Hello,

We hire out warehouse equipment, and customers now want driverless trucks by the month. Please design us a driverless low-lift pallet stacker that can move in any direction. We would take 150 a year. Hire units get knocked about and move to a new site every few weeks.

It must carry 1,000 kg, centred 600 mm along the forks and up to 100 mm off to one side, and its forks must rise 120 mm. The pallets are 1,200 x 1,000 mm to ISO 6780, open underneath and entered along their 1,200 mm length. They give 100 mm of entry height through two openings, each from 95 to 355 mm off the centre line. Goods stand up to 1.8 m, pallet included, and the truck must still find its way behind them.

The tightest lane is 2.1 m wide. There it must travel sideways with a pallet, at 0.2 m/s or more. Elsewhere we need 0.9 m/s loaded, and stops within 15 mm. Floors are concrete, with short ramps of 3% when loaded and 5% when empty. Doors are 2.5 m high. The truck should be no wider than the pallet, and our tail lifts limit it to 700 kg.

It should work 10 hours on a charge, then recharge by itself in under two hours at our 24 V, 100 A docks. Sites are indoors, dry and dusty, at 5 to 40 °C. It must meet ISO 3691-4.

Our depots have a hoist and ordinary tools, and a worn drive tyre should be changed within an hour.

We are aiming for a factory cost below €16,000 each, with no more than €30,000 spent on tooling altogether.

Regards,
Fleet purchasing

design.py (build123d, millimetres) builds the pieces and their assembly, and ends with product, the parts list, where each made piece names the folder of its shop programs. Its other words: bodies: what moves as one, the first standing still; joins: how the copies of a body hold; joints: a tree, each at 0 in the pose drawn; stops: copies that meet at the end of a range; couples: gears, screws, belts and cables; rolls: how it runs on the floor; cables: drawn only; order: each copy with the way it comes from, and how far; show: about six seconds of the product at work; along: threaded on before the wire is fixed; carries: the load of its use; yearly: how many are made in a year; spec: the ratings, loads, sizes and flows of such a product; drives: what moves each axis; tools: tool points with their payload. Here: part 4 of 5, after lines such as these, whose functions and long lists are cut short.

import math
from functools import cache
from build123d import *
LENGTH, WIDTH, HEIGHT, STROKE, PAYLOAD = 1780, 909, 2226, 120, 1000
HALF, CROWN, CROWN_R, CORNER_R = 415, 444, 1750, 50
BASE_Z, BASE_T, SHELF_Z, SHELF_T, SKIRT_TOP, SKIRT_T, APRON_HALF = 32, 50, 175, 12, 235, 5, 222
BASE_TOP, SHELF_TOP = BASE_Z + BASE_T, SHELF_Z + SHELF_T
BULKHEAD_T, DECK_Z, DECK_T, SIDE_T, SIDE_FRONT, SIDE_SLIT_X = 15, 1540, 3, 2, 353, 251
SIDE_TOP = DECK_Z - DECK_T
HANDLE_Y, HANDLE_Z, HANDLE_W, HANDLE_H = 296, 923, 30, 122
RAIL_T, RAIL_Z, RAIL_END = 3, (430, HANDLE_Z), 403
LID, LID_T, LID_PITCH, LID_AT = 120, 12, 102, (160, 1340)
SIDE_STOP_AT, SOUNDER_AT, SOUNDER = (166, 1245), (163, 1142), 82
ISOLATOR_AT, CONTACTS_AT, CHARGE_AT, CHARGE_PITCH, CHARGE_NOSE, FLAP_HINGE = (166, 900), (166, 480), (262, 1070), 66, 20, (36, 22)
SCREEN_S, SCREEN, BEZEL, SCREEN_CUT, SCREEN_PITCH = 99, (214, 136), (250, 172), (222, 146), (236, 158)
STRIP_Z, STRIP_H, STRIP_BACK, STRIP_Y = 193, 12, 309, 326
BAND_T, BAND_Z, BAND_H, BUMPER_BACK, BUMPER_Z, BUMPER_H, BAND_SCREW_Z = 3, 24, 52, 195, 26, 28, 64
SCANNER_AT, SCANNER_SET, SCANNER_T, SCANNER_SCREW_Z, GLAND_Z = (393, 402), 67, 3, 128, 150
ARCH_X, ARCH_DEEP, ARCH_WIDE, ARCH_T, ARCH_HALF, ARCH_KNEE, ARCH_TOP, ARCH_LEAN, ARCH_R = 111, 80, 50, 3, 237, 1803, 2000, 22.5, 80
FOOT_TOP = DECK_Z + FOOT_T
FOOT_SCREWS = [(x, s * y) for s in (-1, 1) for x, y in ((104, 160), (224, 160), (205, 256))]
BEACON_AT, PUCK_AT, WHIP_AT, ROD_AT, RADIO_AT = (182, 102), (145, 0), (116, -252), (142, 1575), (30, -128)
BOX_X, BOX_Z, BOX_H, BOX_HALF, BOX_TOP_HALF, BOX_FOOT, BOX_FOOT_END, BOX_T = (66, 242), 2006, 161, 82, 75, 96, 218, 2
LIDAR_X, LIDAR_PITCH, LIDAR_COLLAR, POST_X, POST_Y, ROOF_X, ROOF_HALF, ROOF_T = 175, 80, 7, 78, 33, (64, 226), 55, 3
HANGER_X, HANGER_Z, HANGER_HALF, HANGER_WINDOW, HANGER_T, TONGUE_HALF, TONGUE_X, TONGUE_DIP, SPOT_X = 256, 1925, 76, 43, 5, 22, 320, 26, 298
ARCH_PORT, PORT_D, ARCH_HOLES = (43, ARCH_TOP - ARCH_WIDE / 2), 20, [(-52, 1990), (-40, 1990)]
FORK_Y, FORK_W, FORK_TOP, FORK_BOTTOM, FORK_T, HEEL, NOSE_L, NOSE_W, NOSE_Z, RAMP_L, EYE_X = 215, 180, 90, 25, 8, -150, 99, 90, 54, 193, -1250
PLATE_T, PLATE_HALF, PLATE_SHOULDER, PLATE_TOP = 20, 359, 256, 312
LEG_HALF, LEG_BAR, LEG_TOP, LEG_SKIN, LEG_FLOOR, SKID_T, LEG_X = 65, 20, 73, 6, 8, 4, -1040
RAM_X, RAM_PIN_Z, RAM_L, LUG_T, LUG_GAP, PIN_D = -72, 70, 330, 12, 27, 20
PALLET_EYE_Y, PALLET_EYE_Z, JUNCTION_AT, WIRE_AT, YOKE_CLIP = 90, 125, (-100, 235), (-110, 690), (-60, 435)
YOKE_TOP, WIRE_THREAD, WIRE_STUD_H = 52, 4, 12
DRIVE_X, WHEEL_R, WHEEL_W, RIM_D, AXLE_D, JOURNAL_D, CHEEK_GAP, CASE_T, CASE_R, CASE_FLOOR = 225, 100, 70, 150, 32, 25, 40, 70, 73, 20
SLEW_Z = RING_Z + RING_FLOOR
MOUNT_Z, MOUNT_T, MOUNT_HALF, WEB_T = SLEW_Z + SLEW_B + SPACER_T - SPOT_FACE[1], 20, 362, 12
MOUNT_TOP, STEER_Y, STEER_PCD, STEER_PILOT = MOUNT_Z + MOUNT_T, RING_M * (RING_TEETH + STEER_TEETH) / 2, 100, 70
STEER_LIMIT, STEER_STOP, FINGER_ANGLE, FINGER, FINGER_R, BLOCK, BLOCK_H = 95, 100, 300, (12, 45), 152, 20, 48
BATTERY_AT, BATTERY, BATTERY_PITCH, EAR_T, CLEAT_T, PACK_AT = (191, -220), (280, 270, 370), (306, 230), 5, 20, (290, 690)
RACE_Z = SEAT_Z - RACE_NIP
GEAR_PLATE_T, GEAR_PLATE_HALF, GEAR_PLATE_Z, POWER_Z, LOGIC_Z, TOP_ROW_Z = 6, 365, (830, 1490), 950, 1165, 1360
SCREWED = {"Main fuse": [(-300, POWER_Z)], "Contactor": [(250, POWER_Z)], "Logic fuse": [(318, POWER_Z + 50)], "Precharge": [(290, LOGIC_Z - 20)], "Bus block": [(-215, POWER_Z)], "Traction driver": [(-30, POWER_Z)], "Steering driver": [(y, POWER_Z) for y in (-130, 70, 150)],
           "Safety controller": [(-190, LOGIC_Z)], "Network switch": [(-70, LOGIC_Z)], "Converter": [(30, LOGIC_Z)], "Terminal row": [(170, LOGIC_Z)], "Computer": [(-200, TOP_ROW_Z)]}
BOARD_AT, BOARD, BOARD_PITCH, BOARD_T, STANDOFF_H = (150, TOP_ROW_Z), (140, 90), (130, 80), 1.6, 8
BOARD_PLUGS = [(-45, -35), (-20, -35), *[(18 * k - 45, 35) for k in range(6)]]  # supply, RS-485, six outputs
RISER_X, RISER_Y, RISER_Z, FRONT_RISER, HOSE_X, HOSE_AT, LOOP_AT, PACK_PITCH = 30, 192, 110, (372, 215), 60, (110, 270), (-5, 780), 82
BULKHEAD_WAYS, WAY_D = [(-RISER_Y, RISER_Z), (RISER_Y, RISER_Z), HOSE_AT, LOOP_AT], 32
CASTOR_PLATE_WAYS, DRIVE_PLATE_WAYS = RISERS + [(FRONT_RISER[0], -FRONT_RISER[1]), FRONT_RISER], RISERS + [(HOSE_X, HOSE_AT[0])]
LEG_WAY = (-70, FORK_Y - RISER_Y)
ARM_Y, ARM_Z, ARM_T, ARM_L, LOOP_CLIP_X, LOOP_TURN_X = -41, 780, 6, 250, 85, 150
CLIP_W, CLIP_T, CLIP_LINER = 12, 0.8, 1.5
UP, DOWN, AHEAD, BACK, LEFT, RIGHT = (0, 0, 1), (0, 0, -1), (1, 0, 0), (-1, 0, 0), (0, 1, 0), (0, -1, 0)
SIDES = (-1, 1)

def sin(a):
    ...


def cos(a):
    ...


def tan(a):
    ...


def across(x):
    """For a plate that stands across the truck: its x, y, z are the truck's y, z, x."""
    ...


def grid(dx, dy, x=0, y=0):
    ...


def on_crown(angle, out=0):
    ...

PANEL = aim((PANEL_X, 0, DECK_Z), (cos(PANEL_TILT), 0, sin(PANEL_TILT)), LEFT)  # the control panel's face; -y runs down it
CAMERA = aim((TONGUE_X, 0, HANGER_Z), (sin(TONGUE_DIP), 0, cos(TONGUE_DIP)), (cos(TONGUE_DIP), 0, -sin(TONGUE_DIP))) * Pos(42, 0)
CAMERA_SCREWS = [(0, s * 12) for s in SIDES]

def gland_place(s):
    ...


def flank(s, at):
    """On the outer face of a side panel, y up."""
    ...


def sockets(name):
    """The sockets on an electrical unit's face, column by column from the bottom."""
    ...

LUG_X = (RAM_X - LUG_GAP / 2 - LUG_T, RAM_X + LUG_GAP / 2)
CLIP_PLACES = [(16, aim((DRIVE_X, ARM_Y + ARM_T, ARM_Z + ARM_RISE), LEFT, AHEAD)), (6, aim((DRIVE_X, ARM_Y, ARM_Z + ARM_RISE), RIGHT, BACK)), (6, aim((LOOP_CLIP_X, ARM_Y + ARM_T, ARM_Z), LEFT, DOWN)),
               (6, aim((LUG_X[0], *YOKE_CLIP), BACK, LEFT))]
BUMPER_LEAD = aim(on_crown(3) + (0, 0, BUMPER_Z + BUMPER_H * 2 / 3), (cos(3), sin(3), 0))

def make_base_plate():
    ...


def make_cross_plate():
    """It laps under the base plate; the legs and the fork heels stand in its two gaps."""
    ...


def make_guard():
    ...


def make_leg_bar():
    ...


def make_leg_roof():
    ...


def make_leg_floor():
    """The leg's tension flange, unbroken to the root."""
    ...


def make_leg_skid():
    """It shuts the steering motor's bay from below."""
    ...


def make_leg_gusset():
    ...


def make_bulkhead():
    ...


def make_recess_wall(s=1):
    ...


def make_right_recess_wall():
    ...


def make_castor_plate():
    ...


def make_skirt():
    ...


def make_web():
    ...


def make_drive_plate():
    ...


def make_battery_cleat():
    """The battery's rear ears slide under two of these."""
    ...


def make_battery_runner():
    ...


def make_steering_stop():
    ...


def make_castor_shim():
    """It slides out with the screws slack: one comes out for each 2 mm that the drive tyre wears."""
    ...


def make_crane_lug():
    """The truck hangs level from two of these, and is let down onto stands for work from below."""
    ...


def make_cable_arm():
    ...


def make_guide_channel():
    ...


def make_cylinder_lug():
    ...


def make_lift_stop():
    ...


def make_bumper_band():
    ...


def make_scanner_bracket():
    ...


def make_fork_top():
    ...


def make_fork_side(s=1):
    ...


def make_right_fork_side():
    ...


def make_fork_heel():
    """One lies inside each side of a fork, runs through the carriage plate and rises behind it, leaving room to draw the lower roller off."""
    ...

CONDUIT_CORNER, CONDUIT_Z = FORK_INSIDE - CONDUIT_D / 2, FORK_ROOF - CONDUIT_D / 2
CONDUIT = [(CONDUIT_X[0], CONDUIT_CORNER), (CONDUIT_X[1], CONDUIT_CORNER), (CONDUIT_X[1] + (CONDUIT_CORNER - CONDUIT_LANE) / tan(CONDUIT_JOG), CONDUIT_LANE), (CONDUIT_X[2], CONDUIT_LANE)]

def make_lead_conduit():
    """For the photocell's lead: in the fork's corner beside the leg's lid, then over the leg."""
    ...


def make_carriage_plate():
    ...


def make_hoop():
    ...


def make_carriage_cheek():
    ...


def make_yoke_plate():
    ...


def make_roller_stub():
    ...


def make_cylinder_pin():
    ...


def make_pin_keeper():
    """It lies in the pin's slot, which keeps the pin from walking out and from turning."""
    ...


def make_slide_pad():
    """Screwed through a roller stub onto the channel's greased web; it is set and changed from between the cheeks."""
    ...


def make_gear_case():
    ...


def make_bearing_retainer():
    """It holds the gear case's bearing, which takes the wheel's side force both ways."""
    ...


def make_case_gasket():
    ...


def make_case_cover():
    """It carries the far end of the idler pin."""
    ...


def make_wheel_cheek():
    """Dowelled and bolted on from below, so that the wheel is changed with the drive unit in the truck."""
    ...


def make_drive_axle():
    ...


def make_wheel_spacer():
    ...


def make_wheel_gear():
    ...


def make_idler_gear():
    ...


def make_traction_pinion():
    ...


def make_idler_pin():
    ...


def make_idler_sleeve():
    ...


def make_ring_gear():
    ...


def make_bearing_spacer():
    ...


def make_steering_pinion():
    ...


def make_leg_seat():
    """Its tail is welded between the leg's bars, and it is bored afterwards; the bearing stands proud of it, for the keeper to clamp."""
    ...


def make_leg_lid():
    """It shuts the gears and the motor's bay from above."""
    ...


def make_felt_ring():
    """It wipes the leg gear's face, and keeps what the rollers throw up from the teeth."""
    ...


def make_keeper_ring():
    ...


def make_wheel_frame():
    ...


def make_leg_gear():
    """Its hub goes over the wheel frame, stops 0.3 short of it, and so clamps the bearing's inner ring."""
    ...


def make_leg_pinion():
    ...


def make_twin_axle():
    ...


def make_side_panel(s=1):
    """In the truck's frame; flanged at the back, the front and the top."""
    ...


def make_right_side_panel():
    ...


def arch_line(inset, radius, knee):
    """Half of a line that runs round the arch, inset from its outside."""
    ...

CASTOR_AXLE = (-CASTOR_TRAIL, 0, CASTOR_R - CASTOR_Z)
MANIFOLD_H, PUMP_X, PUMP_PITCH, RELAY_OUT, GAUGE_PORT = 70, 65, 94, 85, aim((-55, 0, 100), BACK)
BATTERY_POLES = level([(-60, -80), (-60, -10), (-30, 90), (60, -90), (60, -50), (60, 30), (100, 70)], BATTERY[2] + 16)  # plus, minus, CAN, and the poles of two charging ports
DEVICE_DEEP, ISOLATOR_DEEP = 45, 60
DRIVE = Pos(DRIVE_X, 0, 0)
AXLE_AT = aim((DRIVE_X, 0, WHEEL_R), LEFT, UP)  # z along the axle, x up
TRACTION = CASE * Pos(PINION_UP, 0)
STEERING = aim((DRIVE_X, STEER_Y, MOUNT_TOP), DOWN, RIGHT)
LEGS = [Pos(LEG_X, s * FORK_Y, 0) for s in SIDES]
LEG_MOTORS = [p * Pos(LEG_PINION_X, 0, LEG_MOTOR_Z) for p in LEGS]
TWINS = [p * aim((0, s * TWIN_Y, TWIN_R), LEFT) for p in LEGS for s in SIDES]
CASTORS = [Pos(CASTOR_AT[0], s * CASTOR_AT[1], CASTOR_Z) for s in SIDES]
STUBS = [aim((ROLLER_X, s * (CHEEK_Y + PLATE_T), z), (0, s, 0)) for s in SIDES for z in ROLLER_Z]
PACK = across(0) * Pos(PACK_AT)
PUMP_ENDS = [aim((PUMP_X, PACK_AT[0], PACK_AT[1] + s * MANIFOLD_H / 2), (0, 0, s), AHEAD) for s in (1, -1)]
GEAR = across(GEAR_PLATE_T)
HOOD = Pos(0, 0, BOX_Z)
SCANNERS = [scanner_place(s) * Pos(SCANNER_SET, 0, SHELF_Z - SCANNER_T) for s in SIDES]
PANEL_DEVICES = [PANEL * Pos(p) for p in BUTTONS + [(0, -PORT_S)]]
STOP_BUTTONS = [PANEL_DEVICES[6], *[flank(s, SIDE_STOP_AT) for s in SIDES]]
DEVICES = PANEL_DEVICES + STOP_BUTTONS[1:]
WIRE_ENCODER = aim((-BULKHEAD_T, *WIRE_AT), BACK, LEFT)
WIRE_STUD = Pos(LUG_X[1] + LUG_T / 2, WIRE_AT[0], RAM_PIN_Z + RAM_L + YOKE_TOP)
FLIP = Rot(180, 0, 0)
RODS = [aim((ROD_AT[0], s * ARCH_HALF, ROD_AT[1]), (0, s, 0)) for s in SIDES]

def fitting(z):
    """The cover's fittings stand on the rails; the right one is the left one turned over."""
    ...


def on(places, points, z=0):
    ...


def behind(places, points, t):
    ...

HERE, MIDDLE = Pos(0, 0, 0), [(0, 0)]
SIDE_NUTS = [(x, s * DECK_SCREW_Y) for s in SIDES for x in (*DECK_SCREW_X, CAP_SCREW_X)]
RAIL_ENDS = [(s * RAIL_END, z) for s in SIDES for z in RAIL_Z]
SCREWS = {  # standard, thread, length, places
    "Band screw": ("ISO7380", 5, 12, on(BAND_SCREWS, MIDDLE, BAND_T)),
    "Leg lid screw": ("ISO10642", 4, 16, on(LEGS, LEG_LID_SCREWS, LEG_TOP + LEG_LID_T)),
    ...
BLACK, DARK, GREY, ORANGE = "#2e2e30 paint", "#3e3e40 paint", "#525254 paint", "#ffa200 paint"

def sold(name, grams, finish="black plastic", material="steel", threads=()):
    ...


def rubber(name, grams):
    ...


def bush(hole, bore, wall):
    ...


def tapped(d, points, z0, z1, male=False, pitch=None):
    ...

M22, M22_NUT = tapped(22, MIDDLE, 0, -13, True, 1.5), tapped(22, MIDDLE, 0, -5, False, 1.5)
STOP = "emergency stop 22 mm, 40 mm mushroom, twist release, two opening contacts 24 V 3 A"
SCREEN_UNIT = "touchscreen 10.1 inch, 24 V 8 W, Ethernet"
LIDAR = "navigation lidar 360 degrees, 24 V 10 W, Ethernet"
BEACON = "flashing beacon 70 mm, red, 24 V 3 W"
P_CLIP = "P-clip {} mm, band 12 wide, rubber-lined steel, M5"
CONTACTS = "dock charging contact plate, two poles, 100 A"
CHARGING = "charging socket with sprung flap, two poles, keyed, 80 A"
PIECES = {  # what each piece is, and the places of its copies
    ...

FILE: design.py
    "Precharge": (sold("precharge unit: relay 24 V 10 A with a 10 ohm 50 W resistor", 160, "black plastic", "pa6"), on([GEAR], SCREWED["Precharge"])),
    "Bus block": (sold("two-pole distribution block 200 A with branch fuses", 600, "grey plastic", "pa6"), on([GEAR], SCREWED["Bus block"])),
    "Traction driver": (sold("servo driver 24 V 60 A, 150 A peak, separate logic supply, CAN, safe stop 1, safe torque off, brake output", 1400, "black paint", "aluminium"), on([GEAR], SCREWED["Traction driver"])),
    "Steering driver": (sold("servo driver 24 V 12 A, 35 A peak, separate logic supply, CAN, safe torque off", 500, "black paint", "aluminium"), on([GEAR], SCREWED["Steering driver"])),
    "Computer": (sold("fanless navigation computer 24 V 30 W, CAN, Ethernet, RS-485", 1800, "aluminium", "aluminium"), on([GEAR], SCREWED["Computer"])),
    "Safety controller": (sold("safety controller 24 V 6 W, two channels", 500, "yellow plastic", "pa6"), on([GEAR], SCREWED["Safety controller"])),
    "Network switch": (sold("Ethernet switch, 5 ports with 24 V power over Ethernet, 4 W", 400, "#2c3e66 paint", "aluminium"), on([GEAR], SCREWED["Network switch"])),
    "Converter": (sold("isolated converter 24 V to 24 V 10 A", 900, "aluminium", "aluminium"), on([GEAR], SCREWED["Converter"])),
    "Terminal row": (sold("fused terminal row 24 V 10 A", 300, "grey plastic", "pa6"), on([GEAR], SCREWED["Terminal row"])),
    "Board spacer": (sold("hexagon standoff M3 x 8, male-female", 1.7, "brass", "brass", tapped(3, MIDDLE, 0, -6, True) + tapped(3, MIDDLE, STANDOFF_H, STANDOFF_H - 6)), on([GEAR], grid(*BOARD_PITCH, *BOARD_AT))),
    "Bumper": (sold("safety edge 36 x 30, two-wire 24 V, bent to the maker's plan", 1300, "black rubber", "rubber EPDM"), [Pos(0, 0, BUMPER_Z)]),
    "Light strip": (sold("flexible LED light strip 24 V 2 W, green", 30, "#18e018 plastic", "silicone"), [Pos(0, 0, STRIP_Z + STRIP_H / 2) * p for p in (FLIP, HERE)]),
    "Scanner": (sold("obstacle laser scanner 270 degrees, 24 V 4 W", 130, "#38383a plastic", "pc", tapped(4, [(17, s * 17) for s in SIDES], 0, -8)), SCANNERS),
    "Scanner socket": (sold("M12 panel connector, 8 poles, keyed, with plug", 30, "nickel", "brass", tapped(12, MIDDLE, 0, -10, True)), [gland_place(s) for s in SIDES]),
    "Touchscreen": (sold(SCREEN_UNIT, 900, "#38383a plastic", "ABS", tapped(4, grid(*SCREEN_PITCH), 0, 6)), [PANEL * Pos(0, -SCREEN_S)]),
    "Screen glass": (sold(SCREEN_UNIT, 110, "#cfcdd0 plastic", "glass"), [PANEL * Pos(0, -SCREEN_S)]),
    "Screen tape": (sold(SCREEN_UNIT, 1, "black rubber", "foam"), [PANEL * Pos(0, -SCREEN_S)]),
    "Green button": (sold("push button 22 mm, green, 24 V 3 A", 35, "#48c810 plastic", "pc", M22), PANEL_DEVICES[:1]),
    "Blue button": (sold("push button 22 mm, blue, 24 V 3 A", 35, "#1898c8 plastic", "pc", M22), PANEL_DEVICES[1:2]),
    "Red button": (sold("push button 22 mm, red, 24 V 3 A", 35, "#c82828 plastic", "pc", M22), PANEL_DEVICES[4:6]),
    "Pendant port": (sold("capped service port 22 mm", 35, "white plastic", "pc", M22), PANEL_DEVICES[2:3]),
    "Selector": (sold("selector switch 22 mm, two positions, 24 V 3 A", 70, "chrome", "zinc", M22), PANEL_DEVICES[3:4]),
    "Status lamp": (sold("oblong status lamp 22 mm, white, 24 V 1 W", 40, "white plastic", "pc", M22), PANEL_DEVICES[7:]),
    "Stop collar": (sold(STOP, 35, "black plastic", "pa6", M22), STOP_BUTTONS),
    "Stop head": (sold(STOP, 14, "#c82828 plastic", "pa6"), STOP_BUTTONS),
    "Panel nut": (sold("panel nut M22 x 1.5", 10, "nickel", "brass", M22_NUT), on(PANEL_DEVICES, MIDDLE, -DECK_T) + on(STOP_BUTTONS[1:], MIDDLE, -SIDE_T) + [flank(1, ISOLATOR_AT) * FLIP]),
    "Isolator": (sold("battery isolator switch 48 V 200 A", 400, "#c82828 plastic", "pa6", tapped(22, MIDDLE, 0, 13, True, 1.5)), [flank(1, ISOLATOR_AT) * Pos(0, 0, -SIDE_T)]),
    "Bulkhead grommet": (bush(WAY_D, 24, BULKHEAD_T), on([across(0)], BULKHEAD_WAYS)),
    "Castor plate grommet": (bush(WAY_D, 24, SHELF_T), on([HERE], CASTOR_PLATE_WAYS, SHELF_TOP)),
    "Drive plate grommet": (bush(WAY_D, 24, MOUNT_T), on([HERE], DRIVE_PLATE_WAYS, MOUNT_TOP)),
    "Leg grommet": (bush(WAY_D, 24, LEG_SKIN), on([HERE], [(LEG_WAY[0], s * RISER_Y) for s in SIDES], LEG_TOP)),
    "Arch grommet": (bush(PORT_D, 15, ARCH_T), [across(ARCH_X + ARCH_DEEP) * Pos(ARCH_PORT)]),
    "Motor clip band": (sold(P_CLIP.format(16), 6.8, "zinc steel", "zinc steel"), [p for d, p in CLIP_PLACES if d == 16]),
    "Motor clip liner": (rubber(P_CLIP.format(16), 1.7), [p for d, p in CLIP_PLACES if d == 16]),
    "Cable clip band": (sold(P_CLIP.format(6), 4.4, "zinc steel", "zinc steel"), [p for d, p in CLIP_PLACES if d == 6]),
    "Cable clip liner": (rubber(P_CLIP.format(6), 0.7), [p for d, p in CLIP_PLACES if d == 6]),
    "Sounder": (sold("voice sounder 24 V 5 W", 180, "#38383a plastic", "ABS", tapped(4, [(s * 30, 0) for s in SIDES], 0, 10)), [flank(-1, SOUNDER_AT)]),
    "Service socket": (sold("panel feed-through for Ethernet and USB", 70, "grey plastic", "pa6", tapped(4, [(s * 40, 0) for s in SIDES], 0, -10)), [flank(-1, LID_AT) * Pos(0, 0, -SIDE_T)]),
    "Charging socket": (sold(CHARGING, 260, "grey plastic", "pa6", tapped(4, grid(CHARGE_PITCH, CHARGE_PITCH), 0, 8)), [flank(1, CHARGE_AT)]),
    "Charging flap": (sold(CHARGING, 16, "grey plastic", "pa6"), [flank(1, CHARGE_AT)]),
    "Contact carrier": (sold(CONTACTS, 280, "black plastic", "pa6", tapped(5, grid(130, 60), 0, 11) + tapped(5, grid(100, 40), 15, 2)), [flank(1, CONTACTS_AT)]),
    "Contact bar": (sold(CONTACTS, 133, "copper", "copper"), on([flank(1, CONTACTS_AT)], [(0, s * 20) for s in SIDES], 15)),
    "Radio": (sold("wireless client 24 V 6 W, Ethernet", 450, DARK, "aluminium", tapped(4, [(0, s * 50) for s in SIDES], 0, 10)), [Pos(*RADIO_AT, DECK_Z)]),
    "Rod antenna": (sold("rod antenna 2.4 and 5 GHz, 174 long", 25, "black plastic", "pa6", tapped(6, MIDDLE, 0, -8, True)), RODS),
    "Whip antenna": (sold("rod antenna 433 MHz, 152 long", 22, "black plastic", "pa6", tapped(6, MIDDLE, 0, -8, True)), [Pos(*WHIP_AT, FOOT_TOP)]),
    "Buzzer": (sold("panel buzzer 26 mm, 24 V 0.5 W", 20, "black plastic", "pa6", tapped(12, MIDDLE, 0, -8, True)), [Pos(*PUCK_AT, FOOT_TOP)]),
    "Beacon base": (sold(BEACON, 70, "black plastic", "pa6", tapped(12, MIDDLE, 0, -8, True)), [Pos(*BEACON_AT, FOOT_TOP)]),
    "Beacon dome": (sold(BEACON, 90, "#d01414 plastic", "pc"), [Pos(*BEACON_AT, FOOT_TOP + 10)]),
    "Lidar": (sold(LIDAR, 650, "black paint", "aluminium", tapped(4, grid(LIDAR_PITCH, LIDAR_PITCH), 0, -10)), [HOOD * Pos(LIDAR_X, 0, BOX_H - BOX_T)]),
    "Lidar window": (sold(LIDAR, 150, "#d82828 plastic", "pc"), [HOOD * Pos(LIDAR_X, 0, BOX_H - BOX_T + LIDAR_COLLAR)]),
    "Spotlight": (sold("warning spotlight 24 V 6 W, on its stem", 250, DARK, "aluminium", tapped(6, MIDDLE, 0, 10)), [Pos(SPOT_X, 0, HANGER_Z + HANGER_T)]),
    "Camera": (sold("depth camera 24 V 3 W, Ethernet", 110, DARK, "aluminium", tapped(4, CAMERA_SCREWS, 0, -8)), [CAMERA]),
    "Side nut": ({"bought": "CLINCH M4"}, behind([HERE], SIDE_NUTS, SIDE_T - SIDE_TOP) + behind([across(SIDE_FRONT)], RAIL_ENDS, SIDE_T) + behind([flank(-1, LID_AT)], grid(LID_PITCH, LID_PITCH), SIDE_T)),
    "Deck nut": ({"bought": "CLINCH M6"}, behind([HERE], FOOT_SCREWS, -SIDE_TOP)),
    "Arch nut": ({"bought": "CLINCH M6"}, behind(RODS, MIDDLE, ARCH_T)),
    "Rail nut": ({"bought": "CLINCH M5"}, behind(fitting(HANDLE_Z), MIDDLE, RAIL_T)),
    **{name: ({"bought": f"{standard} M{d}x{length}"}, places) for name, (standard, d, length, places) in SCREWS.items()},
}


def placed(name, shape):
    return [place * shape for place in PIECES[name][1]]


def each(*names):
    """Every copy of these pieces."""
    return [f"{name}-{k + 1}" for name in names for k in range(len(PIECES[name][1]))]


def share(k, *names, of=2):
    """The copies of these pieces that belong to side k: 0 is the right, 1 the left."""
    return [c for name in names for n in [len(PIECES[name][1]) // of] for c in each(name)[k * n:(k + 1) * n]]


def place_of(copy):
    name, _, k = copy.rpartition("-")
    return PIECES[name][1][int(k) - 1]


def point(place, *at):
    return [round(v, 3) for v in (place * Pos(*(at or (0, 0, 0)))).position]


def way_of(place, sense=1):
    return [round(sense * v, 6) for v in Plane(place).z_dir]


# ---------------------------------------------------------------- Order of assembly

def put(copies, way=UP, travel=60):
    return [{"put": [copies] if isinstance(copies, str) else copies, "from": list(way), "travel": travel}]


def fit(copies, travel=40, sense=1):
    """Each copy comes in along its own axis; those that come the same way go in one step."""
    ways = {}
    for copy in copies:
        ways.setdefault(tuple(way_of(place_of(copy), sense)), []).append(copy)
    return [step for way, names in ways.items() for step in put(names, way, travel)]


def screw(copies):
    return fit(copies, SCREWS[copies[0].rpartition("-")[0]][2] + 12)


def group(name, *steps):
    return [{"group": name, "steps": [step for some in steps for step in some]}]


def clip(name, n):
    return put([f"{name} band-{n}", f"{name} liner-{n}"], way_of(place_of(f"{name} band-{n}")), 25)


def leg_weldment(k):
    right, left = share(k, "Leg bar")
    return group(f"leg {k + 1}", put(share(k, "Leg seat", "Leg roof")), put(right, RIGHT), put(left, LEFT), put(share(k, "Leg floor"), DOWN), put(share(k, "Leg skid"), DOWN))


def fork_weldment(k):
    return group(f"fork {k + 1}", put(share(k, "Fork top")), put(share(k, "Fork side"), DOWN), put(share(k, "Right fork side"), DOWN))


def leg_module(k):
    rollers = [put(share(2 * k + j, "Load roller", "Load roller bearing", of=4), UP, 80) for j in (0, 1)]
    return (group(f"twin wheel {k + 1}", put(share(k, "Wheel frame")), *rollers, put(share(k, "Twin axle"), LEFT, 130), screw(share(k, "Axle set screw")))
            + group(f"leg gear {k + 1}", put(share(k, "Leg gear")), put(share(k, "Leg dowel"), DOWN, 30))
            + group(f"leg lid {k + 1}", put(share(k, "Leg lid")), put(share(k, "Felt ring"), DOWN, 10))
            + put(share(k, "Leg bearing outer", "Leg bearing inner"), DOWN) + put(share(k, "Keeper ring"), DOWN) + screw(share(k, "Keeper screw"))
            + put(f"@twin wheel {k + 1}", DOWN, 80) + put(f"@leg gear {k + 1}") + screw(share(k, "Leg gear screw"))
            + put(share(k, "Leg reducer", "Leg motor", "Leg encoder", "Leg output"), UP, 70) + screw(share(k, "Leg motor screw"))
            + put(share(k, "Leg pinion")) + put(share(k, "Leg pinion washer")) + screw(share(k, "Leg pinion screw")) + put(f"@leg lid {k + 1}") + screw(share(k, "Leg lid screw")))


def drive_unit():
    bearings = [share(k, "Wheel bearing outer", "Wheel bearing inner") for k in (0, 1)]
    return (group("axle", put("Drive axle-1"), put("Hub key-1", UP, 20), put(each("Wheel centre", "Drive tyre"), RIGHT, 110), put("Wheel spacer-1", RIGHT))
            + group("idler", put("Idler gear-1"), put(share(0, "Idler bearing outer", "Idler bearing inner"), RIGHT), put("Idler shim-1", LEFT), put(share(1, "Idler bearing outer", "Idler bearing inner"), LEFT))
            + group("cheek", put("Wheel cheek-1"), put(bearings[0], RIGHT), put("Shaft seal-1", LEFT))
            + group("drive unit", put("Gear case-1"), put(bearings[1], LEFT), put("Shaft seal-2", RIGHT), put("Bearing retainer-1", LEFT), screw(each("Retainer screw")),
                    put("Idler pin-1", LEFT, 80), put(each("Cover dowel"), LEFT, 20), put(each("Case dowel"), UP, 20),
                    put(each("Traction reducer", "Traction motor", "Traction brake", "Traction encoder", "Traction output"), RIGHT, 100), screw(each("Reducer screw")),
                    put("@axle", RIGHT, 130), [{"put": ["Gear key-1"], "path": [[0, 0, 10], [0, 60, 0]]}], put("Wheel gear-1", LEFT), put("@idler", LEFT), put("Idler sleeve-1", LEFT, 40), put("Traction pinion-1", LEFT),
                    put("Ring gear-1", UP, 220), screw(each("Case bolt")), put("@cheek", RIGHT), put(each("Cheek dowel"), DOWN, 45), screw(each("Cheek bolt")), fit(each("Stop finger"), 30),
                    fit(each("Axle washer", "Traction pinion washer")), screw(each("Axle screw")), screw(each("Traction pinion screw")),
                    put("Case gasket-1", LEFT), put("Case cover-1", LEFT), screw(each("Case screw")),
                    put(each("Slewing outer ring", "Slewing inner ring"), UP, 200), screw(each("Outer ring screw")), put("Bearing spacer-1", UP, 180))
            + put("@drive unit", DOWN, 520) + [{"put": each("Inner ring screw"), "path": [[0, 0, 190], [300, 0, 0]]}]
            + group("steering drive", put(each("Steering reducer", "Steering motor", "Steering encoder", "Steering output")), put("Steering pinion-1", DOWN), put("Steering pinion washer-1", DOWN), screw(each("Steering pinion screw")))
            + put("@steering drive", UP, 80) + screw(each("Steering motor screw")))


def carriage():
    rollers = [put(share(k, "Guide roller", "Guide roller race", of=4), way_of(STUBS[k]), 40) for k in range(4)]
    return (fork_weldment(0) + fork_weldment(1)
            + [step for k in (0, 1) for step in group(f"cheek {k + 1}", put(share(k, "Carriage cheek")), fit(share(k, "Roller stub")))]
            + group("carriage", put("Carriage plate-1"), put(each("Fork heel"), DOWN, 220), put("@fork 1", UP, 300), put("@fork 2", UP, 300), put(each("Lead conduit"), DOWN, 70),
                    put("@cheek 1", AHEAD), put("@cheek 2", AHEAD), put("Yoke plate-1", UP, 100), put("Yoke plate-2", UP, 100), put("Hoop-1", BACK, 60),
                    *rollers, fit(each("Roller circlip"), 20), fit(each("Slide pad"), 60, -1), fit(each("Pad nut"), 20), put(each("Photocell"), DOWN, 70), screw(each("Photocell screw")),
                    fit(each("Pallet sensor")), put("Junction box-1", AHEAD), screw(each("Junction screw")), clip("Cable clip", 3), screw(["Clip screw-4"])))


def cylinder_pin(k):
    return put(share(k, "Cylinder pin"), BACK, 70) + [{"put": share(k, "Pin keeper"), "path": [[0, 0, -5], [-20, 0, 0]]}] + screw(share(k, "Pin screw"))


def side_panel(k):
    nuts = each("Side nut")
    mine, out = nuts[4 * k:4 * k + 4] + nuts[8 + 2 * k:10 + 2 * k] + (nuts[12:] if k == 0 else []), (RIGHT, LEFT)[k]
    into = (LEFT, RIGHT)[k]
    own = ([put("Sounder-1", out), screw(each("Sounder screw")), put("Service socket-1", into), screw(each("Socket screw")), put("Socket lid-1", out), screw(each("Lid screw"))] if k == 0 else
           [put("Isolator-1", into), put("Panel nut-11", out), put(each("Contact carrier", "Contact bar"), out), screw(each("Bar screw")), screw(each("Contact screw")),
            put(each("Charging socket", "Charging flap"), out), screw(each("Charging screw"))])
    return group(f"side {k + 1}", put(("Right side panel-1", "Side panel-1")[k]), fit(mine, 10), put([f"Stop collar-{k + 2}", f"Stop head-{k + 2}"], out), put(f"Panel nut-{k + 9}", into), *own)


def sensor_arch():
    return (group("hood", put("Lidar hood-1"), put("Lidar end-1", BACK), put("Lidar end-2", AHEAD), put("Post bar-1", DOWN, 170), put(each("Roof post")), screw(each("Post screw")), put(each("Lidar", "Lidar window"), DOWN, 210), screw(each("Lidar screw")),
                  put("Lidar roof-1"), screw(each("Roof screw")))
            + group("arch", put("Arch outer-1"), fit(each("Arch nut"), 10), put("Arch face-1", BACK), put("Arch inner-1", AHEAD), put("Arch front-1", AHEAD), put("Arch foot-1", DOWN), put("Head plate-1"), put("Sensor hanger-1", AHEAD),
                    put("Arch grommet-1", AHEAD, 20), fit(each("Camera"), 40, -1), screw(each("Camera screw")), put("Spotlight-1"), screw(each("Spotlight screw")), put("@hood"), screw(each("Hood screw")),
                    put(each("Beacon base", "Beacon dome"), UP, 20), put("Buzzer-1", UP, 20), fit(each("Rod antenna", "Whip antenna"), 20)))


GROMMETS = ("Bulkhead grommet", "Castor plate grommet", "Drive plate grommet", "Leg grommet")
OUTWARD, INWARD = way_of(PANEL), way_of(PANEL, -1)
CORNERS = [(cos(45), s * sin(45), 0) for s in SIDES]
ORDER = [
    *put("Base plate-1"), *put("Cross plate-1", DOWN), *put("Bulkhead-1"), *put(each("Recess wall", "Right recess wall")), *put("Castor plate-1"), *put(each("Web")), *put("Drive plate-1"), *put("Skirt-1", AHEAD, 450),
    *leg_weldment(0), *leg_weldment(1), *put("@leg 1", BACK, 150), *put("@leg 2", BACK, 150), *put(each("Guard")), *put("Cylinder lug-2"), *put("Cylinder lug-1"), *put(each("Guide channel"), BACK, 100),
    *put(each("Leg gusset"), BACK, 130), *put(each("Battery cleat")), *put(each("Steering stop"), DOWN, 20), *put(each("Crane lug"), BACK), *put("Cable arm-1", AHEAD),
    *fit(each(*GROMMETS), 30), *clip("Motor clip", 1), *clip("Cable clip", 1), *clip("Cable clip", 2), *screw(each("Clip screw")[:3]),
    *leg_module(0), *leg_module(1), *drive_unit(),
    *[step for k in (0, 1) for shim in share(k, "Castor shim")[::-1] for step in put(shim, DOWN, 190)],
    *[step for k in (0, 1) for step in put(share(k, "Castor mount", "Castor fork", "Castor wheel"), DOWN, 190)], *screw(each("Castor screw")),
    *put(each("Cylinder barrel", "Cylinder rod"), UP, 80), *cylinder_pin(0), *fit(each("Burst valve", "Breather"), 20),
    *carriage(), *put("@carriage", UP, 700), *cylinder_pin(1), *put(each("Lift stop"), BACK), *screw(each("Stop screw")), *put("Height encoder-1", BACK), *screw(each("Encoder screw")), *put("Wire stud-1", UP, 20),
    *group("power pack", put(each("Manifold", "Pump motor", "Oil tank")), screw(each("Pump screw")), fit(each("Pressure sensor"), 20)), *put("@power pack", AHEAD, 400), *screw(each("Pack screw")),
    *put(each("Battery runner"), AHEAD, 30), *screw(each("Runner screw")), *put("Battery-1", AHEAD, 400), *screw(each("Battery screw")),
    *group("electrics", put("Gear plate-1"), put(each(*SCREWED), AHEAD), screw(each("Unit screw")), put(each("Board spacer"), AHEAD, 20), put("Output board-1", AHEAD), screw(each("Board screw"))),
    {"put": ["@electrics"], "path": [[2, 0, 0], [0, 0, 55], [300, 0, 0]]}, *screw(each("Plate screw")), *put("Back panel-1", BACK), *screw(each("Back screw")),
    *[step for k in (0, 1) for step in put(f"Light strip-{k + 1}", [-v for v in CORNERS[k]], 15) + put(f"Scanner bracket-{k + 1}", CORNERS[k], 100)], *screw(each("Scanner bracket screw")),
    *[step for k in (0, 1) for step in put(f"Scanner-{k + 1}", CORNERS[k], 80)], *screw(each("Scanner screw")), *fit(each("Scanner socket"), 20),
    *put("Bumper band-1", AHEAD, 280), *screw(each("Band screw")), *put("Bumper-1", AHEAD, 280),
    *side_panel(0), *side_panel(1), *put("@side 1", RIGHT, 90), *put("@side 2", LEFT, 90), *put(each("Side screw"), AHEAD, 440),
    *group("rail", put("Cover rail-1"), fit(each("Rail nut"), 10)), *put("@rail", AHEAD), *put("Peg rail-1", AHEAD), *screw(each("Rail screw")),
    *group("deck", put("Deck-1"), put(each("Deck nut"), DOWN, 10), put(each("Touchscreen", "Screen tape", "Screen glass"), OUTWARD), screw(each("Screen screw")),
           put(each("Green button", "Blue button", "Red button", "Pendant port", "Selector", "Status lamp"), OUTWARD), put(["Stop collar-1", "Stop head-1"], OUTWARD), put(each("Panel nut")[:8], INWARD), put("Radio-1"), screw(each("Radio screw"))),
    *put("@deck", UP, 280), *put(each("Corner cap")), *screw(each("Deck screw")), *put(each("Deck bracket")), *screw(each("Bracket screw")),
    *sensor_arch(), *put("@arch"), *screw(each("Foot screw")),
    *group("cover", put("Cover-1"), put(each("Handle cup", "Cover peg"), BACK, 80)), *put("@cover", AHEAD, 150), *screw(each("Cover screw")),
]


# ---------------------------------------------------------------- Joins, bodies and joints

def joined(kind, first, *others):
    return [[first, other, kind] for other in others]


JOINS = [  # welds are MAG fillets, stitched on sheet; flush seams are bevelled, and the conduits are TIG-tacked
    *joined("weld", "Base plate-1", *each("Cross plate", "Bulkhead", "Recess wall", "Right recess wall", "Skirt")),
    *joined("weld", "Castor plate-1", *each("Bulkhead", "Recess wall", "Right recess wall", "Skirt", "Web")),
    *joined("weld", "Drive plate-1", *each("Bulkhead", "Web", "Battery cleat", "Steering stop")),
    *joined("weld", "Bulkhead-1", *each("Guide channel", "Web", "Leg gusset", "Cable arm", "Crane lug")),
    *[[f"Leg bar-{n}", other, "weld"] for n, other in enumerate(("Guide channel-1", "Leg gusset-1", "Leg gusset-2", "Guide channel-2"), 1)],
    *joined("weld", "Cross plate-1", *each("Guard", "Cylinder lug", "Leg bar", "Leg floor")),
    *joined("weld", "Base plate-1", *each("Leg bar", "Leg roof")),
    *[join for k in (0, 1) for between in share(k, "Leg seat", "Leg roof", "Leg floor", "Leg skid") for join in joined("weld", between, *share(k, "Leg bar"))],
    *[join for k in (0, 1) for join in joined("weld", f"Fork top-{k + 1}", *share(k, "Fork side", "Right fork side", "Fork heel", "Lead conduit"))],
    *[[heel, side, "weld"] for k in (0, 1) for heel, side in zip(share(k, "Fork heel"), share(k, "Right fork side", "Fork side"))],
    *joined("weld", "Carriage plate-1", *each("Fork top", "Fork side", "Right fork side", "Fork heel", "Hoop", "Carriage cheek")),
    *[join for k in (0, 1) for join in joined("weld", f"Carriage cheek-{k + 1}", *each("Yoke plate"), *share(k, "Roller stub"))],
    *[join for face in each("Arch face", "Arch front") for join in joined("weld", face, "Arch outer-1", "Arch inner-1", "Arch foot-1")],
    *joined("weld", "Head plate-1", "Arch outer-1", "Sensor hanger-1"), *joined("weld", "Lidar hood-1", *each("Lidar end", "Post bar")), *joined("weld", "Post bar-1", "Lidar end-1"),
    *joined("press", "Gear case-1", "Idler pin-1", "Wheel bearing outer-2", "Shaft seal-2", *each("Cover dowel", "Case dowel")), *joined("press", "Wheel cheek-1", "Shaft seal-1"),
    *joined("press", "Ring gear-1", *each("Cheek dowel", "Stop finger")),
    *joined("press", "Idler gear-1", *each("Idler bearing outer")),
    *[join for k in (0, 1) for join in joined("press", f"Leg gear-{k + 1}", *share(k, "Leg dowel"))],
    *joined("press", "Right side panel-1", *[f"Side nut-{n}" for n in (1, 2, 3, 4, 9, 10, 13, 14, 15, 16)]), *joined("press", "Side panel-1", *[f"Side nut-{n}" for n in (5, 6, 7, 8, 11, 12)]),
    *joined("press", "Deck-1", *each("Deck nut")), *joined("press", "Arch outer-1", *each("Arch nut")), *joined("press", "Cover rail-1", *each("Rail nut")),
    *[[grommet, wall, "snap"] for name, walls in zip(GROMMETS + ("Arch grommet",), (["Bulkhead-1"] * 4, ["Castor plate-1"] * 4, ["Drive plate-1"] * 3, each("Leg roof"), ["Arch front-1"])) for grommet, wall in zip(each(name), walls)],
    *[[lid, felt, "glue"] for lid, felt in zip(each("Leg lid"), each("Felt ring"))], *joined("glue", "Screen tape-1", "Touchscreen-1", "Screen glass-1"),
    *[[clip, pin, "snap"] for clip, pin in zip(each("Roller circlip"), each("Roller stub"))],
    *joined("glue", "Cover-1", *each("Handle cup", "Cover peg")), *joined("glue", "Skirt-1", *each("Light strip")),
    *joined("glue", "Bumper band-1", "Bumper-1"),  # the safety edge is held by its own adhesive foot, which isn't drawn
]

NAMES = ("right", "left")
BODIES = {
    "chassis": ["Base plate-1"],
    "carriage": each("Carriage plate", "Fork top", "Fork side", "Right fork side", "Fork heel", "Hoop", "Carriage cheek", "Yoke plate", "Roller stub", "Guide roller race", "Roller circlip", "Slide pad", "Pad nut", "Photocell", "Photocell screw",
                     "Pallet sensor", "Junction box", "Junction screw", "Lead conduit", "Cylinder rod", "Wire stud") + share(1, "Cylinder pin", "Pin keeper", "Pin screw") + ["Cable clip band-3", "Cable clip liner-3", "Clip screw-4"],
    "drive unit": each("Gear case", "Case gasket", "Case cover", "Case screw", "Wheel cheek", "Wheel bearing outer", "Shaft seal", "Idler pin", "Idler bearing inner", "Idler shim", "Idler sleeve", "Traction reducer", "Traction motor", "Traction brake",
                       "Traction encoder", "Reducer screw", "Ring gear", "Case bolt", "Cheek bolt", "Slewing outer ring", "Outer ring screw",
                       "Bearing retainer", "Retainer screw", "Cover dowel", "Case dowel", "Cheek dowel", "Stop finger"),
    "drive wheel": each("Drive axle", "Wheel centre", "Wheel spacer", "Drive tyre", "Hub key", "Gear key", "Wheel gear", "Wheel bearing inner", "Axle washer", "Axle screw"),
    "idler": each("Idler gear", "Idler bearing outer"),
    "traction pinion": each("Traction output", "Traction pinion", "Traction pinion washer", "Traction pinion screw"),
    "steering pinion": each("Steering output", "Steering pinion", "Steering pinion washer", "Steering pinion screw"),
    "charging flap": each("Charging flap"),
    **{f"{NAMES[k]} twin frame": share(k, "Wheel frame", "Twin axle", "Axle set screw", "Load roller bearing", "Leg bearing inner", "Leg gear", "Leg dowel", "Leg gear screw") for k in (0, 1)},
    **{f"{NAMES[k]} leg pinion": share(k, "Leg output", "Leg pinion", "Leg pinion washer", "Leg pinion screw") for k in (0, 1)},
    **{f"{NAMES[k]} castor {what}": share(k, f"Castor {what}") for k in (0, 1) for what in ("fork", "wheel")},
    **{f"{what.lower()} {k + 1}": [copy] for what in ("Load roller", "Guide roller") for k, copy in enumerate(each(what))},
}


def hinge(name, parent, child, place, axis, **more):
    return {"name": name, "type": "hinge", "on": parent, "moves": child, "at": point(place), "axis": list(axis), **more}


STEER_RANGE = [-STEER_LIMIT, STEER_LIMIT]  # the controller's; beyond it the drive unit's finger meets a stop
JOINTS = [
    {"name": "lift", "type": "slide", "on": "chassis", "moves": "carriage", "at": [RAM_X, 0, RAM_PIN_Z + RAM_L], "axis": list(UP), "range": [0, STROKE]},
    hinge("steer", "chassis", "drive unit", DRIVE * Pos(0, 0, SLEW_Z), UP, range=STEER_RANGE),
    hinge("traction", "drive unit", "drive wheel", AXLE_AT, LEFT),
    hinge("idler", "drive unit", "idler", place_of("Idler gear-1"), LEFT),
    hinge("traction pinion", "drive unit", "traction pinion", TRACTION, LEFT),
    hinge("steering pinion", "chassis", "steering pinion", STEERING, UP),
    *[hinge(f"{NAMES[k]} steer", "chassis", f"{NAMES[k]} twin frame", LEGS[k] * Pos(0, 0, RACE_Z), UP, range=STEER_RANGE) for k in (0, 1)],
    *[hinge(f"{NAMES[k]} leg pinion", "chassis", f"{NAMES[k]} leg pinion", LEG_MOTORS[k], UP) for k in (0, 1)],
    *[hinge(f"load roller {k + 1}", f"{NAMES[k // 2]} twin frame", f"load roller {k + 1}", p, LEFT) for k, p in enumerate(TWINS)],
    *[hinge(f"{NAMES[k]} castor swivel", "chassis", f"{NAMES[k]} castor fork", CASTORS[k], UP) for k in (0, 1)],
    *[hinge(f"{NAMES[k]} castor wheel", f"{NAMES[k]} castor fork", f"{NAMES[k]} castor wheel", CASTORS[k] * Pos(CASTOR_AXLE), LEFT) for k in (0, 1)],
    *[hinge(f"guide roller {k + 1}", "carriage", f"guide roller {k + 1}", p * Pos(0, 0, 15), LEFT) for k, p in enumerate(STUBS)],
    hinge("charging flap", "chassis", "charging flap", flank(1, CHARGE_AT) * Pos(0, *FLAP_HINGE), AHEAD, range=[0, 90], holds_by="hand"),
]

# ---------------------------------------------------------------- Cables

def run(d, *corners, body="chassis"):
    """A cable's points and directions along straight runs, with bends of 3.6 diameters' radius."""
    p = [Vector(c) for c in corners]
    p = [q for k, q in enumerate(p) if k == 0 or (q - p[k - 1]).length > 0.5]
    ways = [(b - a).normalized() for a, b in zip(p, p[1:])]
    marks = [(p[0], ways[0])]
    for corner, a, b in zip(p[1:], ways, ways[1:]):
        reach = 3.6 * d * tan(a.get_angle(b) / 2)
        marks += [(corner - a * reach, a), (corner + b * reach, b)] if reach > 0.2 else []
    return [[body, [round(v, 2) for v in at], [round(v, 4) for v in way]] for at, way in marks + [(p[-1], ways[-1])]]


def cable(d, colour, *runs):
    """Between two runs the cable hangs free, with the slack that the joint needs."""
    return {"d": d, "finish": f"{colour} rubber", "through": [mark for some in runs for mark in some]}


def loom(d, x, a, b):
    """Two ends, each a list of corners from its plug, meet in the plane x in front of the electrical plate."""
    (_, y0, z0), (_, y1, z1) = a[-1], b[-1]
    elbow = [(x, y0, z1)] if min(abs(y1 - y0), abs(z1 - z0)) > 7.4 * d else []
    return run(d, *a, (x, y0, z0), *elbow, (x, y1, z1), *b[::-1])


def plug(name, socket, copy=0):
    return [point(GEAR * Pos(SCREWED[name][copy]) * Pos(sockets(name)[socket]), 0, 0, 8)]


def terminal(k):
    return [point(place_of("Output board-1"), *BOARD_PLUGS[k], BOARD_T)]


def pole(k):
    return [point(place_of("Battery-1"), *BATTERY_POLES[k])]


def stub(copy, at, out):
    """From a point on a copy, along the copy's z."""
    return [point(place_of(copy), *at), point(place_of(copy), at[0], at[1], at[2] + out)]


LOOM_Z, UNDER_DECK = 810, 1480


def riser(x, y, z, top=LOOM_Z):
    return [(x, y, z), (x, y, top)]

def leg_lead(k, j):
    s, (start, out) = SIDES[k], stub(f"Leg encoder-{k + 1}", (0, 9.5 * j, 32), 450)
    y = s * RISER_Y - 4 * j
    return [start, out, (HEEL, y, out[2]), (LEG_WAY[0], y, out[2]), (LEG_WAY[0], y, RISER_Z), *riser(RISER_X - 4, y, RISER_Z)]


def to_back(s, x, y, z, dx, dy, top):
    """From a front corner along the castor plate and up behind the battery, which leaves its way out free."""
    return [(x, s * y, z), *riser(RISER_X + dx, s * (RISER_Y + dy), z, top)]


def front_riser(s, dx, dy, low, z, *back):
    x, y = FRONT_RISER[0] + dx, FRONT_RISER[1] + dy
    return [(x, s * y, low), *to_back(s, x, y, z, *back)]


def scanner_lead(k):
    return stub(f"Scanner socket-{k + 1}", (0, 0, -10), -22) + front_riser(SIDES[k], -5, 5, GLAND_Z, SHELF_TOP + 33, 4, -5, LOOM_Z + 25)


def strip_lead(s):
    z = STRIP_Z + STRIP_H / 2
    return [tuple(on_crown(s * math.degrees(math.asin((STRIP_Y - 6) / CROWN_R)), -SKIRT_T - 5))[:2] + (z,), *to_back(s, FRONT_RISER[0], FRONT_RISER[1] + 30, z, 4, 5, LOOM_Z - 20)]


def clipped(k, *steps):
    """Points on the axis of a P-clip."""
    d, place = CLIP_PLACES[k]
    return [point(place, 0, v, d / 2 + CLIP_LINER + CLIP_T) for v in steps]


def down_arch(s, x):
    """From the head plate's opening down one leg of the arch."""
    middle = [(x, s * y, FOOT_TOP + z) for y, z, *_ in arch_line(ARCH_WIDE / 2, 0, 0)]
    return [(x, 0, middle[2][2]), *middle[:0:-1], (x, middle[0][1], UNDER_DECK)]


def to_radio(start, dx, dy):
    x, y = RADIO_AT[0] + dx, RADIO_AT[1] + dy
    return run(3, *start, (*start[-1][:2], DECK_Z - 30 + dx), (x, y, DECK_Z - 30 + dx), (x, y, DECK_Z))


def behind_button(n, dx=0):
    return [point(DEVICES[n - 1], dx, 0, -DEVICE_DEEP - out) for out in (0, 24)]


def traction_lead(k, j, socket, *bow):
    """It hangs nearly straight from its clip to the motor, and twists there as the drive unit steers."""
    d, low, to = CLIP_PLACES[k][0], min(clipped(k, -8, 8), key=lambda p: p[2]), plug("Traction driver", socket)[0]
    top = stub("Traction encoder-1", (0, 18 * j, 36), 15)
    return cable(d, "orange", run(d, *top, body="drive unit"), *bow, run(d, low, (*low[:2], to[2]), (to[0] + 30, *to[1:]), to))


def photocell_lead(s):
    tube = [(x, s * (FORK_Y - y), CONDUIT_Z) for x, y in CONDUIT]
    (mouth, wide, z), near = tube[0], tube[-1][1]
    return on_carriage(3, *[(EYE_X + x, s * FORK_Y, FORK_TOP - 14) for x in (15, 40)], (mouth - 20, wide, z), *tube[1:-1], (LANE_X, near, z), (LANE_X, near, BOX_LEVEL + 12), (LANE_X, BOX_Y + s * 25, BOX_LEVEL + 12))


def into_arch(dy, x, *start):
    y, z = ARCH_PORT[0] + dy, ARCH_PORT[1]
    return [*start, (ARCH_X + ARCH_DEEP + 32, y, z), (x, y, z), *down_arch(1, x)[1:]]


def on_carriage(d, *corners):
    return cable(d, "grey", run(d, *corners, body="carriage"))


SAFETY, SWITCH, ROW, DRIVER = "Safety controller", "Network switch", "Terminal row", "Steering driver"
BOX_Y, BOX_LEVEL, LANE_X = *JUNCTION_AT, HEEL + PLATE_T + 16
LOOMS = [  # diameter, colour, plane, and the two ends
    (12, "red", pole(0)[0][0], pole(0), plug("Main fuse", 0)),
    (12, "black", pole(1)[0][0], pole(1), plug("Bus block", 0)),
    (12, "red", ISOLATOR_AT[0] + 18, plug("Main fuse", 1), stub("Isolator-1", (-18, 24, -ISOLATOR_DEEP), -50)),
    (12, "red", ISOLATOR_AT[0] - 16, stub("Isolator-1", (16, 9, -ISOLATOR_DEEP), -50), plug("Contactor", 0)),
    (12, "red", 170, plug("Contactor", 1), plug("Bus block", 5)),
    (10, "red", 170, plug("Bus block", 6), plug("Traction driver", 1)),
    (10, "black", 170, plug("Bus block", 1), plug("Traction driver", 5)),
    (8, "red", 182, plug("Bus block", 7), [point(PUMP_ENDS[0], RELAY_OUT, 0, 85)]),
    (8, "black", 170, plug("Bus block", 2), [point(PUMP_ENDS[0], 48, 0, 130)]),
    (8, "grey", 142, plug("Bus block", 8), plug(DRIVER, 2, 0)),
    (8, "grey", 178, plug("Bus block", 4), plug(DRIVER, 2, 1)),
    (8, "grey", 194, plug("Bus block", 9), plug(DRIVER, 2, 2)),
    (4, "red", 112, plug("Contactor", 3), plug("Precharge", 0)),
    (4, "red", 122, plug("Precharge", 2), plug("Contactor", 4)),
    (4, "yellow", 206, plug("Precharge", 1), plug(SAFETY, 15)),
    (5, "red", 134, plug("Contactor", 5), plug("Logic fuse", 0)),
    (5, "red", 134, plug("Logic fuse", 1), plug("Converter", 0)),
    (5, "black", 146, plug("Bus block", 3), plug("Converter", 1)),
    (5, "yellow", 222, [point(PUMP_ENDS[0], RELAY_OUT, 0, 55)], plug(SAFETY, 4)),
    (7, "grey", 142, plug("Converter", 2), plug(ROW, 1)),
    (5, "grey", 150, plug(ROW, 3), plug(SWITCH, 5)),
    (5, "grey", 150, plug(ROW, 5), plug(SAFETY, 12)),
    (5, "grey", 158, plug("Computer", 4), plug(ROW, 7)),
    (5, "grey", 174, terminal(0), plug(ROW, 9)),
    (4, "grey", 162, plug("Traction driver", 3), plug(ROW, 2)),
    *[(4, "grey", x, plug(DRIVER, 5, k), plug(ROW, socket)) for k, (x, socket) in enumerate(((154, 0), (126, 4), (126, 6)))],
    (5, "blue", LID_AT[0], stub("Service socket-1", (0, 0, -30), -40), plug("Computer", 1)),
    (5, "blue", 142, plug("Computer", 2), plug(SWITCH, 2)),
    (5, "purple", 170, plug("Computer", 5), terminal(1)),
    (5, "purple", 134, plug("Computer", 0), plug(SAFETY, 5)),
    (5, "purple", 158, plug(SAFETY, 9), plug(DRIVER, 4, 2)),
    (5, "purple", 134, plug(DRIVER, 3, 2), plug(DRIVER, 3, 1)),
    (5, "purple", 142, plug(DRIVER, 4, 1), plug("Traction driver", 6)),
    (5, "purple", 142, plug("Traction driver", 2), plug(DRIVER, 3, 0)),
    (5, "purple", pole(2)[0][0], pole(2), plug(DRIVER, 4, 0)),
    (5, "yellow", 182, plug("Contactor", 2), plug(SAFETY, 13)),
    (5, "yellow", 230, stub("Manifold-1", (25, 0, 180), 50), plug(SAFETY, 14)),
    (4, "yellow", 186, stub("Pressure sensor-1", (0, 0, 50), 30), plug(SAFETY, 16)),
    (5, "yellow", 158, behind_button(7), plug(SAFETY, 11)),
    (5, "yellow", SIDE_STOP_AT[0], behind_button(9), plug(SAFETY, 2)),
    (5, "yellow", SIDE_STOP_AT[0], behind_button(10), plug(SAFETY, 8)),
    (5, "grey", 158, behind_button(1, -5), plug(SAFETY, 1)),
    (5, "yellow", 134, scanner_lead(0), plug(SAFETY, 0)),
    (5, "yellow", 158, scanner_lead(1), plug(SAFETY, 6)),
    (4, "yellow", 194, [point(BUMPER_LEAD, 0, 0, BAND_T), point(BUMPER_LEAD, 0, 0, -84), (358, 110, GLAND_Z - 20), *front_riser(1, 0, -7, GLAND_Z - 20, SHELF_TOP + 53, 8, 0, LOOM_Z - 40)], plug(SAFETY, 10)),
    (5, "grey", 202, [point(WIRE_ENCODER), *riser(RISER_X, *WIRE_AT)], plug(SAFETY, 3)),
    *[(5, colour, 134 + 8 * socket, leg_lead(k, j), plug(DRIVER, socket, 2 * k)) for k in (0, 1) for socket, (colour, j) in enumerate((("orange", -1), ("green", 1)))],
    (7, "orange", DRIVE_X + 14, stub("Steering encoder-1", (0, 14, 34), 150), plug(DRIVER, 0, 1)),
    (5, "green", DRIVE_X - 14, stub("Steering encoder-1", (0, -14, 34), 150), plug(DRIVER, 1, 1)),
    (5, "blue", 146, stub("Touchscreen-1", (-60, 0, -40), -30), plug(SWITCH, 4)),
    (5, "blue", 134, stub("Radio-1", (7, 0, 0), -70), plug(SWITCH, 3)),
    (5, "blue", 140, [(140, 0, BOX_Z + BOX_H - BOX_T - 78), *down_arch(-1, 140)], plug(SWITCH, 1)),
    (4, "black", 152, into_arch(-3, 152, point(CAMERA, -12, 0, -8), (TONGUE_X, 0, HANGER_Z - 8), (HANGER_X - 33, ARCH_PORT[0] - 3, HANGER_Z - 8)), plug(SWITCH, 0)),
    (4, "black", 162, into_arch(3, 162, (SPOT_X - 10, 0, HANGER_Z + 12), (HANGER_X + 14, 4, HANGER_Z + 18), (HANGER_X - 14, 36, ARCH_PORT[1] - 8)), terminal(7)),
    (4, "grey", BEACON_AT[0], stub("Beacon base-1", (0, 0, -8), -30), terminal(3)),
    (4, "grey", PUCK_AT[0], stub("Buzzer-1", (0, 0, -8), -30), terminal(2)),
    (4, "grey", SOUNDER_AT[0], stub("Sounder-1", (0, 0, 0), -100), terminal(4)),
    (4, "grey", 214, strip_lead(-1), terminal(5)),
    (4, "grey", 142, strip_lead(1), terminal(6)),
]

# Supply
#   Battery, 24 V 150 Ah: 150 A fuse, isolator, safety contactor, bus block; single cores of 35 mm2, red and black.
#   Its two charging ports, which it fuses and makes live only when a charger answers, take the side socket (50 A, 2 x 16 mm2) and the dock contacts (100 A, 2 x 25 mm2).
#   Drive rail, 24 V, 150 A peak, dead when the contactor is open, each branch fused in the bus block: traction driver (100 A, 2 x 25 mm2), pump (63 A, 2 x 16 mm2),
#   three steering drivers (20 A, a twin cable of 2.5 mm2 each). The precharge unit bridges the contactor through 10 ohm (2.6 A) for a second before it closes.
#   Logic rail, 24 V 10 A: from the contactor's input through a 15 A fuse (2.5 mm2) to the converter; fused terminal row to computer, safety controller, switch, output board
#   and the logic inputs of all four drivers (twin 1 mm2), so that the drivers, their encoders and the CAN bus stay alive when the contactor is open.
#   5 V 0.1 A on the output board, from its own regulator.
# Drives
#   Traction motor and brake: traction driver, one hybrid cable (3 x 10 and 2 x 1 mm2); its encoder: a second cable. Both are torsion cables, for 360 degrees a metre and bends of 7.5 diameters.
#   Steering motor and both leg motors: a steering driver each, orange for power and green for the encoder; the leg cables lie inside the legs.
#   The encoders count 4,096 turns without power; the whole steering range takes 106.
#   Sideways, the traction driver is held to 0.3 m/s and 50 N m at the wheel, to 30 N m with less than 100 kg on the forks, and to 40 N m when it brakes, which the legs' grip can keep straight.
#   Lift: the pump's start relay and the lowering valve on safe outputs of the safety controller; one hose to the burst valve; draw-wire encoder to the safety controller.
#   The pressure sensor goes there too: above 100 bar, which lifts 1,070 kg, the pump stops and the truck will only lower.
#   CAN, the two-channel call for safe stop 1 and both safe-torque-off channels run in one purple cable from the safety controller through the four drivers to the battery.
#   The cables that move are held by P-clips; the loom that stands still is bundled with cable ties, which aren't drawn
# Stops and sensors
#   Three stop buttons and the bumper: two-channel inputs of the safety controller, which stops the pump, shuts the valve and calls the traction driver's safe stop 1.
#   Lengthwise that drops the brake at once; sideways it first slows the truck on the motor. The steering stays powered meanwhile.
#   2 s after the call the safety controller takes the torque from all four drivers, drops the brake and opens the contactor.
#   Both scanners: two-channel inputs too. They call a ramped stop on the motor, then the brake and safe torque off; the contactor stays closed.
#   Lidar, camera, touchscreen and radio: Ethernet with 24 V from the switch. Antennas: coaxial leads to the radio.
#   Beacon, buzzer, sounder, spotlight and light strips: the six outputs of the output board, on RS-485 from the computer. Nothing has a fan.
CABLES = [
    *[cable(d, colour, loom(d, x, a, b)) for d, colour, x, a, b in LOOMS],
    traction_lead(0, 1, 4), traction_lead(1, -1, 0, run(6, *riser(DRIVE_X, ARM_Y - 20, ARM_Z - 112, ARM_Z - 108))),
    *[cable(8, colour, run(8, start, (start[0], end[1], start[2]), (*end[:2], POWER_Z), end))
      for colour, dx, k in (("red", 13, 3), ("black", -13, 4)) for start, end in [(point(place_of("Charging socket-1"), dx, 0, -50), pole(k)[0])]],
    *[cable(10, colour, run(10, *stub("Contact carrier-1", (-dx, 0, -14), -56), *riser(290 + dx, HALF - 70, 620, LOOM_Z + 20), (290 + dx, 0, LOOM_Z + 20), (*pole(k)[0][:2], LOOM_Z + 20), *pole(k)))
      for colour, dx, k in (("red", -8, 5), ("black", 8, 6))],
    cable(12, "black", run(12, *stub("Burst valve-1", (0, 0, 30), HOSE_AT[0] - 65), (RAM_X, *HOSE_AT), *riser(HOSE_X, *HOSE_AT, PACK_AT[1]), point(PACK, -75, 0, 60))),
    cable(6, "grey", run(6, *riser(LANE_X, BOX_Y + 18, BOX_LEVEL + 30, PLATE_TOP), *clipped(3, 55, -25), body="carriage"),
          loom(6, 214, [(-55, *LOOP_AT), (15, *LOOP_AT), *clipped(2, 30, -27), (LOOP_TURN_X, 10, ARM_Z)], plug(SAFETY, 7))),
    on_carriage(4, (LANE_X, -PALLET_EYE_Y, PALLET_EYE_Z + 7), (LANE_X, -PALLET_EYE_Y, BOX_LEVEL - 30)),
    on_carriage(4, (LANE_X, PALLET_EYE_Y, PALLET_EYE_Z + 7), (LANE_X, PALLET_EYE_Y, BOX_LEVEL - 12), (LANE_X, BOX_Y + 25, BOX_LEVEL - 12)),
    *[photocell_lead(s) for s in SIDES],
    {"d": 1, "finish": "steel", "through": [["chassis", [LUG_X[1] + LUG_T / 2, WIRE_AT[0], WIRE_AT[1] - 28], list(DOWN)], ["carriage", point(WIRE_STUD, 0, 0, WIRE_STUD_H), list(DOWN)]]},
    *[cable(4, "black", run(4, point(gland_place(s), 0, 0, 9), point(SCANNERS[k], 0, -s * 42, -22), point(SCANNERS[k], 0, -s * 25, -22))) for k, s in enumerate(SIDES)],
    *[cable(4, "grey", run(4, *behind_button(a, 5), *behind_button(b, -5)[::-1])) for a, b in ((1, 2), (2, 3), (3, 8), (8, 6), (6, 5), (5, 4))],
    *[cable(3, "black", to_radio(stub(f"Rod antenna-{k + 1}", (0, 0, -8), -13), -7 * k, 7 * s)) for k, s in enumerate(SIDES)],
    cable(3, "black", to_radio(stub("Whip antenna-1", (0, 0, -8), -8), -7, -4)),
]


if __name__ == "__main__":
    assembly = Compound(children=[
        *placed("Base plate", make_base_plate()),  # Base plate
        *placed("Cross plate", make_cross_plate()),  # Cross plate
        *placed("Guard", make_guard()),  # Guard
        *placed("Leg bar", make_leg_bar()),  # Leg bar
        *placed("Leg roof", make_leg_roof()),  # Leg roof
        *placed("Leg floor", make_leg_floor()),  # Leg floor
        *placed("Leg skid", make_leg_skid()),  # Leg skid
        *placed("Leg gusset", make_leg_gusset()),  # Leg gusset
        *placed("Bulkhead", make_bulkhead()),  # Bulkhead
        *placed("Recess wall", make_recess_wall()),  # Recess wall
        *placed("Right recess wall", make_right_recess_wall()),  # Right recess wall
        *placed("Castor plate", make_castor_plate()),  # Castor plate
        *placed("Skirt", make_skirt()),  # Skirt
        *placed("Web", make_web()),  # Web
        *placed("Drive plate", make_drive_plate()),  # Drive plate
        *placed("Battery cleat", make_battery_cleat()),  # Battery cleat
        *placed("Battery runner", make_battery_runner()),  # Battery runner
        *placed("Steering stop", make_steering_stop()),  # Steering stop
        *placed("Castor shim", make_castor_shim()),  # Castor shim
        *placed("Crane lug", make_crane_lug()),  # Crane lug
        *placed("Cable arm", make_cable_arm()),  # Cable arm
        *placed("Guide channel", make_guide_channel()),  # Guide channel
        *placed("Cylinder lug", make_cylinder_lug()),  # Cylinder lug
        *placed("Lift stop", make_lift_stop()),  # Lift stop
        *placed("Bumper band", make_bumper_band()),  # Bumper band
        *placed("Scanner bracket", make_scanner_bracket()),  # Scanner bracket
        *placed("Fork top", make_fork_top()),  # Fork top
        *placed("Fork side", make_fork_side()),  # Fork side
        *placed("Right fork side", make_right_fork_side()),  # Right fork side
        *placed("Fork heel", make_fork_heel()),  # Fork heel
        *placed("Lead conduit", make_lead_conduit()),  # Lead conduit
        *placed("Carriage plate", make_carriage_plate()),  # Carriage plate
        *placed("Hoop", make_hoop()),  # Hoop
        *placed("Carriage cheek", make_carriage_cheek()),  # Carriage cheek
        *placed("Yoke plate", make_yoke_plate()),  # Yoke plate
        *placed("Roller stub", make_roller_stub()),  # Roller stub
        *placed("Cylinder pin", make_cylinder_pin()),  # Cylinder pin
        *placed("Pin keeper", make_pin_keeper()),  # Pin keeper
        *placed("Slide pad", make_slide_pad()),  # Slide pad
        *placed("Gear case", make_gear_case()),  # Gear case
        *placed("Bearing retainer", make_bearing_retainer()),  # Bearing retainer
        *placed("Case gasket", make_case_gasket()),  # Case gasket
        *placed("Case cover", make_case_cover()),  # Case cover
        *placed("Wheel cheek", make_wheel_cheek()),  # Wheel cheek
        *placed("Drive axle", make_drive_axle()),  # Drive axle
        *placed("Wheel spacer", make_wheel_spacer()),  # Wheel spacer
        *placed("Wheel gear", make_wheel_gear()),  # Wheel gear
        *placed("Idler gear", make_idler_gear()),  # Idler gear
        *placed("Traction pinion", make_traction_pinion()),  # Traction pinion
        *placed("Idler pin", make_idler_pin()),  # Idler pin
        *placed("Idler sleeve", make_idler_sleeve()),  # Idler sleeve
        *placed("Ring gear", make_ring_gear()),  # Ring gear
        *placed("Bearing spacer", make_bearing_spacer()),  # Bearing spacer
        *placed("Steering pinion", make_steering_pinion()),  # Steering pinion
        *placed("Leg seat", make_leg_seat()),  # Leg seat
        *placed("Leg lid", make_leg_lid()),  # Leg lid
        *placed("Felt ring", make_felt_ring()),  # Felt ring
        *placed("Keeper ring", make_keeper_ring()),  # Keeper ring
        *placed("Wheel frame", make_wheel_frame()),  # Wheel frame
        *placed("Leg gear", make_leg_gear()),  # Leg gear
        *placed("Leg pinion", make_leg_pinion()),  # Leg pinion
        *placed("Twin axle", make_twin_axle()),  # Twin axle
        *placed("Side panel", make_side_panel()),  # Side panel
        *placed("Right side panel", make_right_side_panel()),  # Right side panel
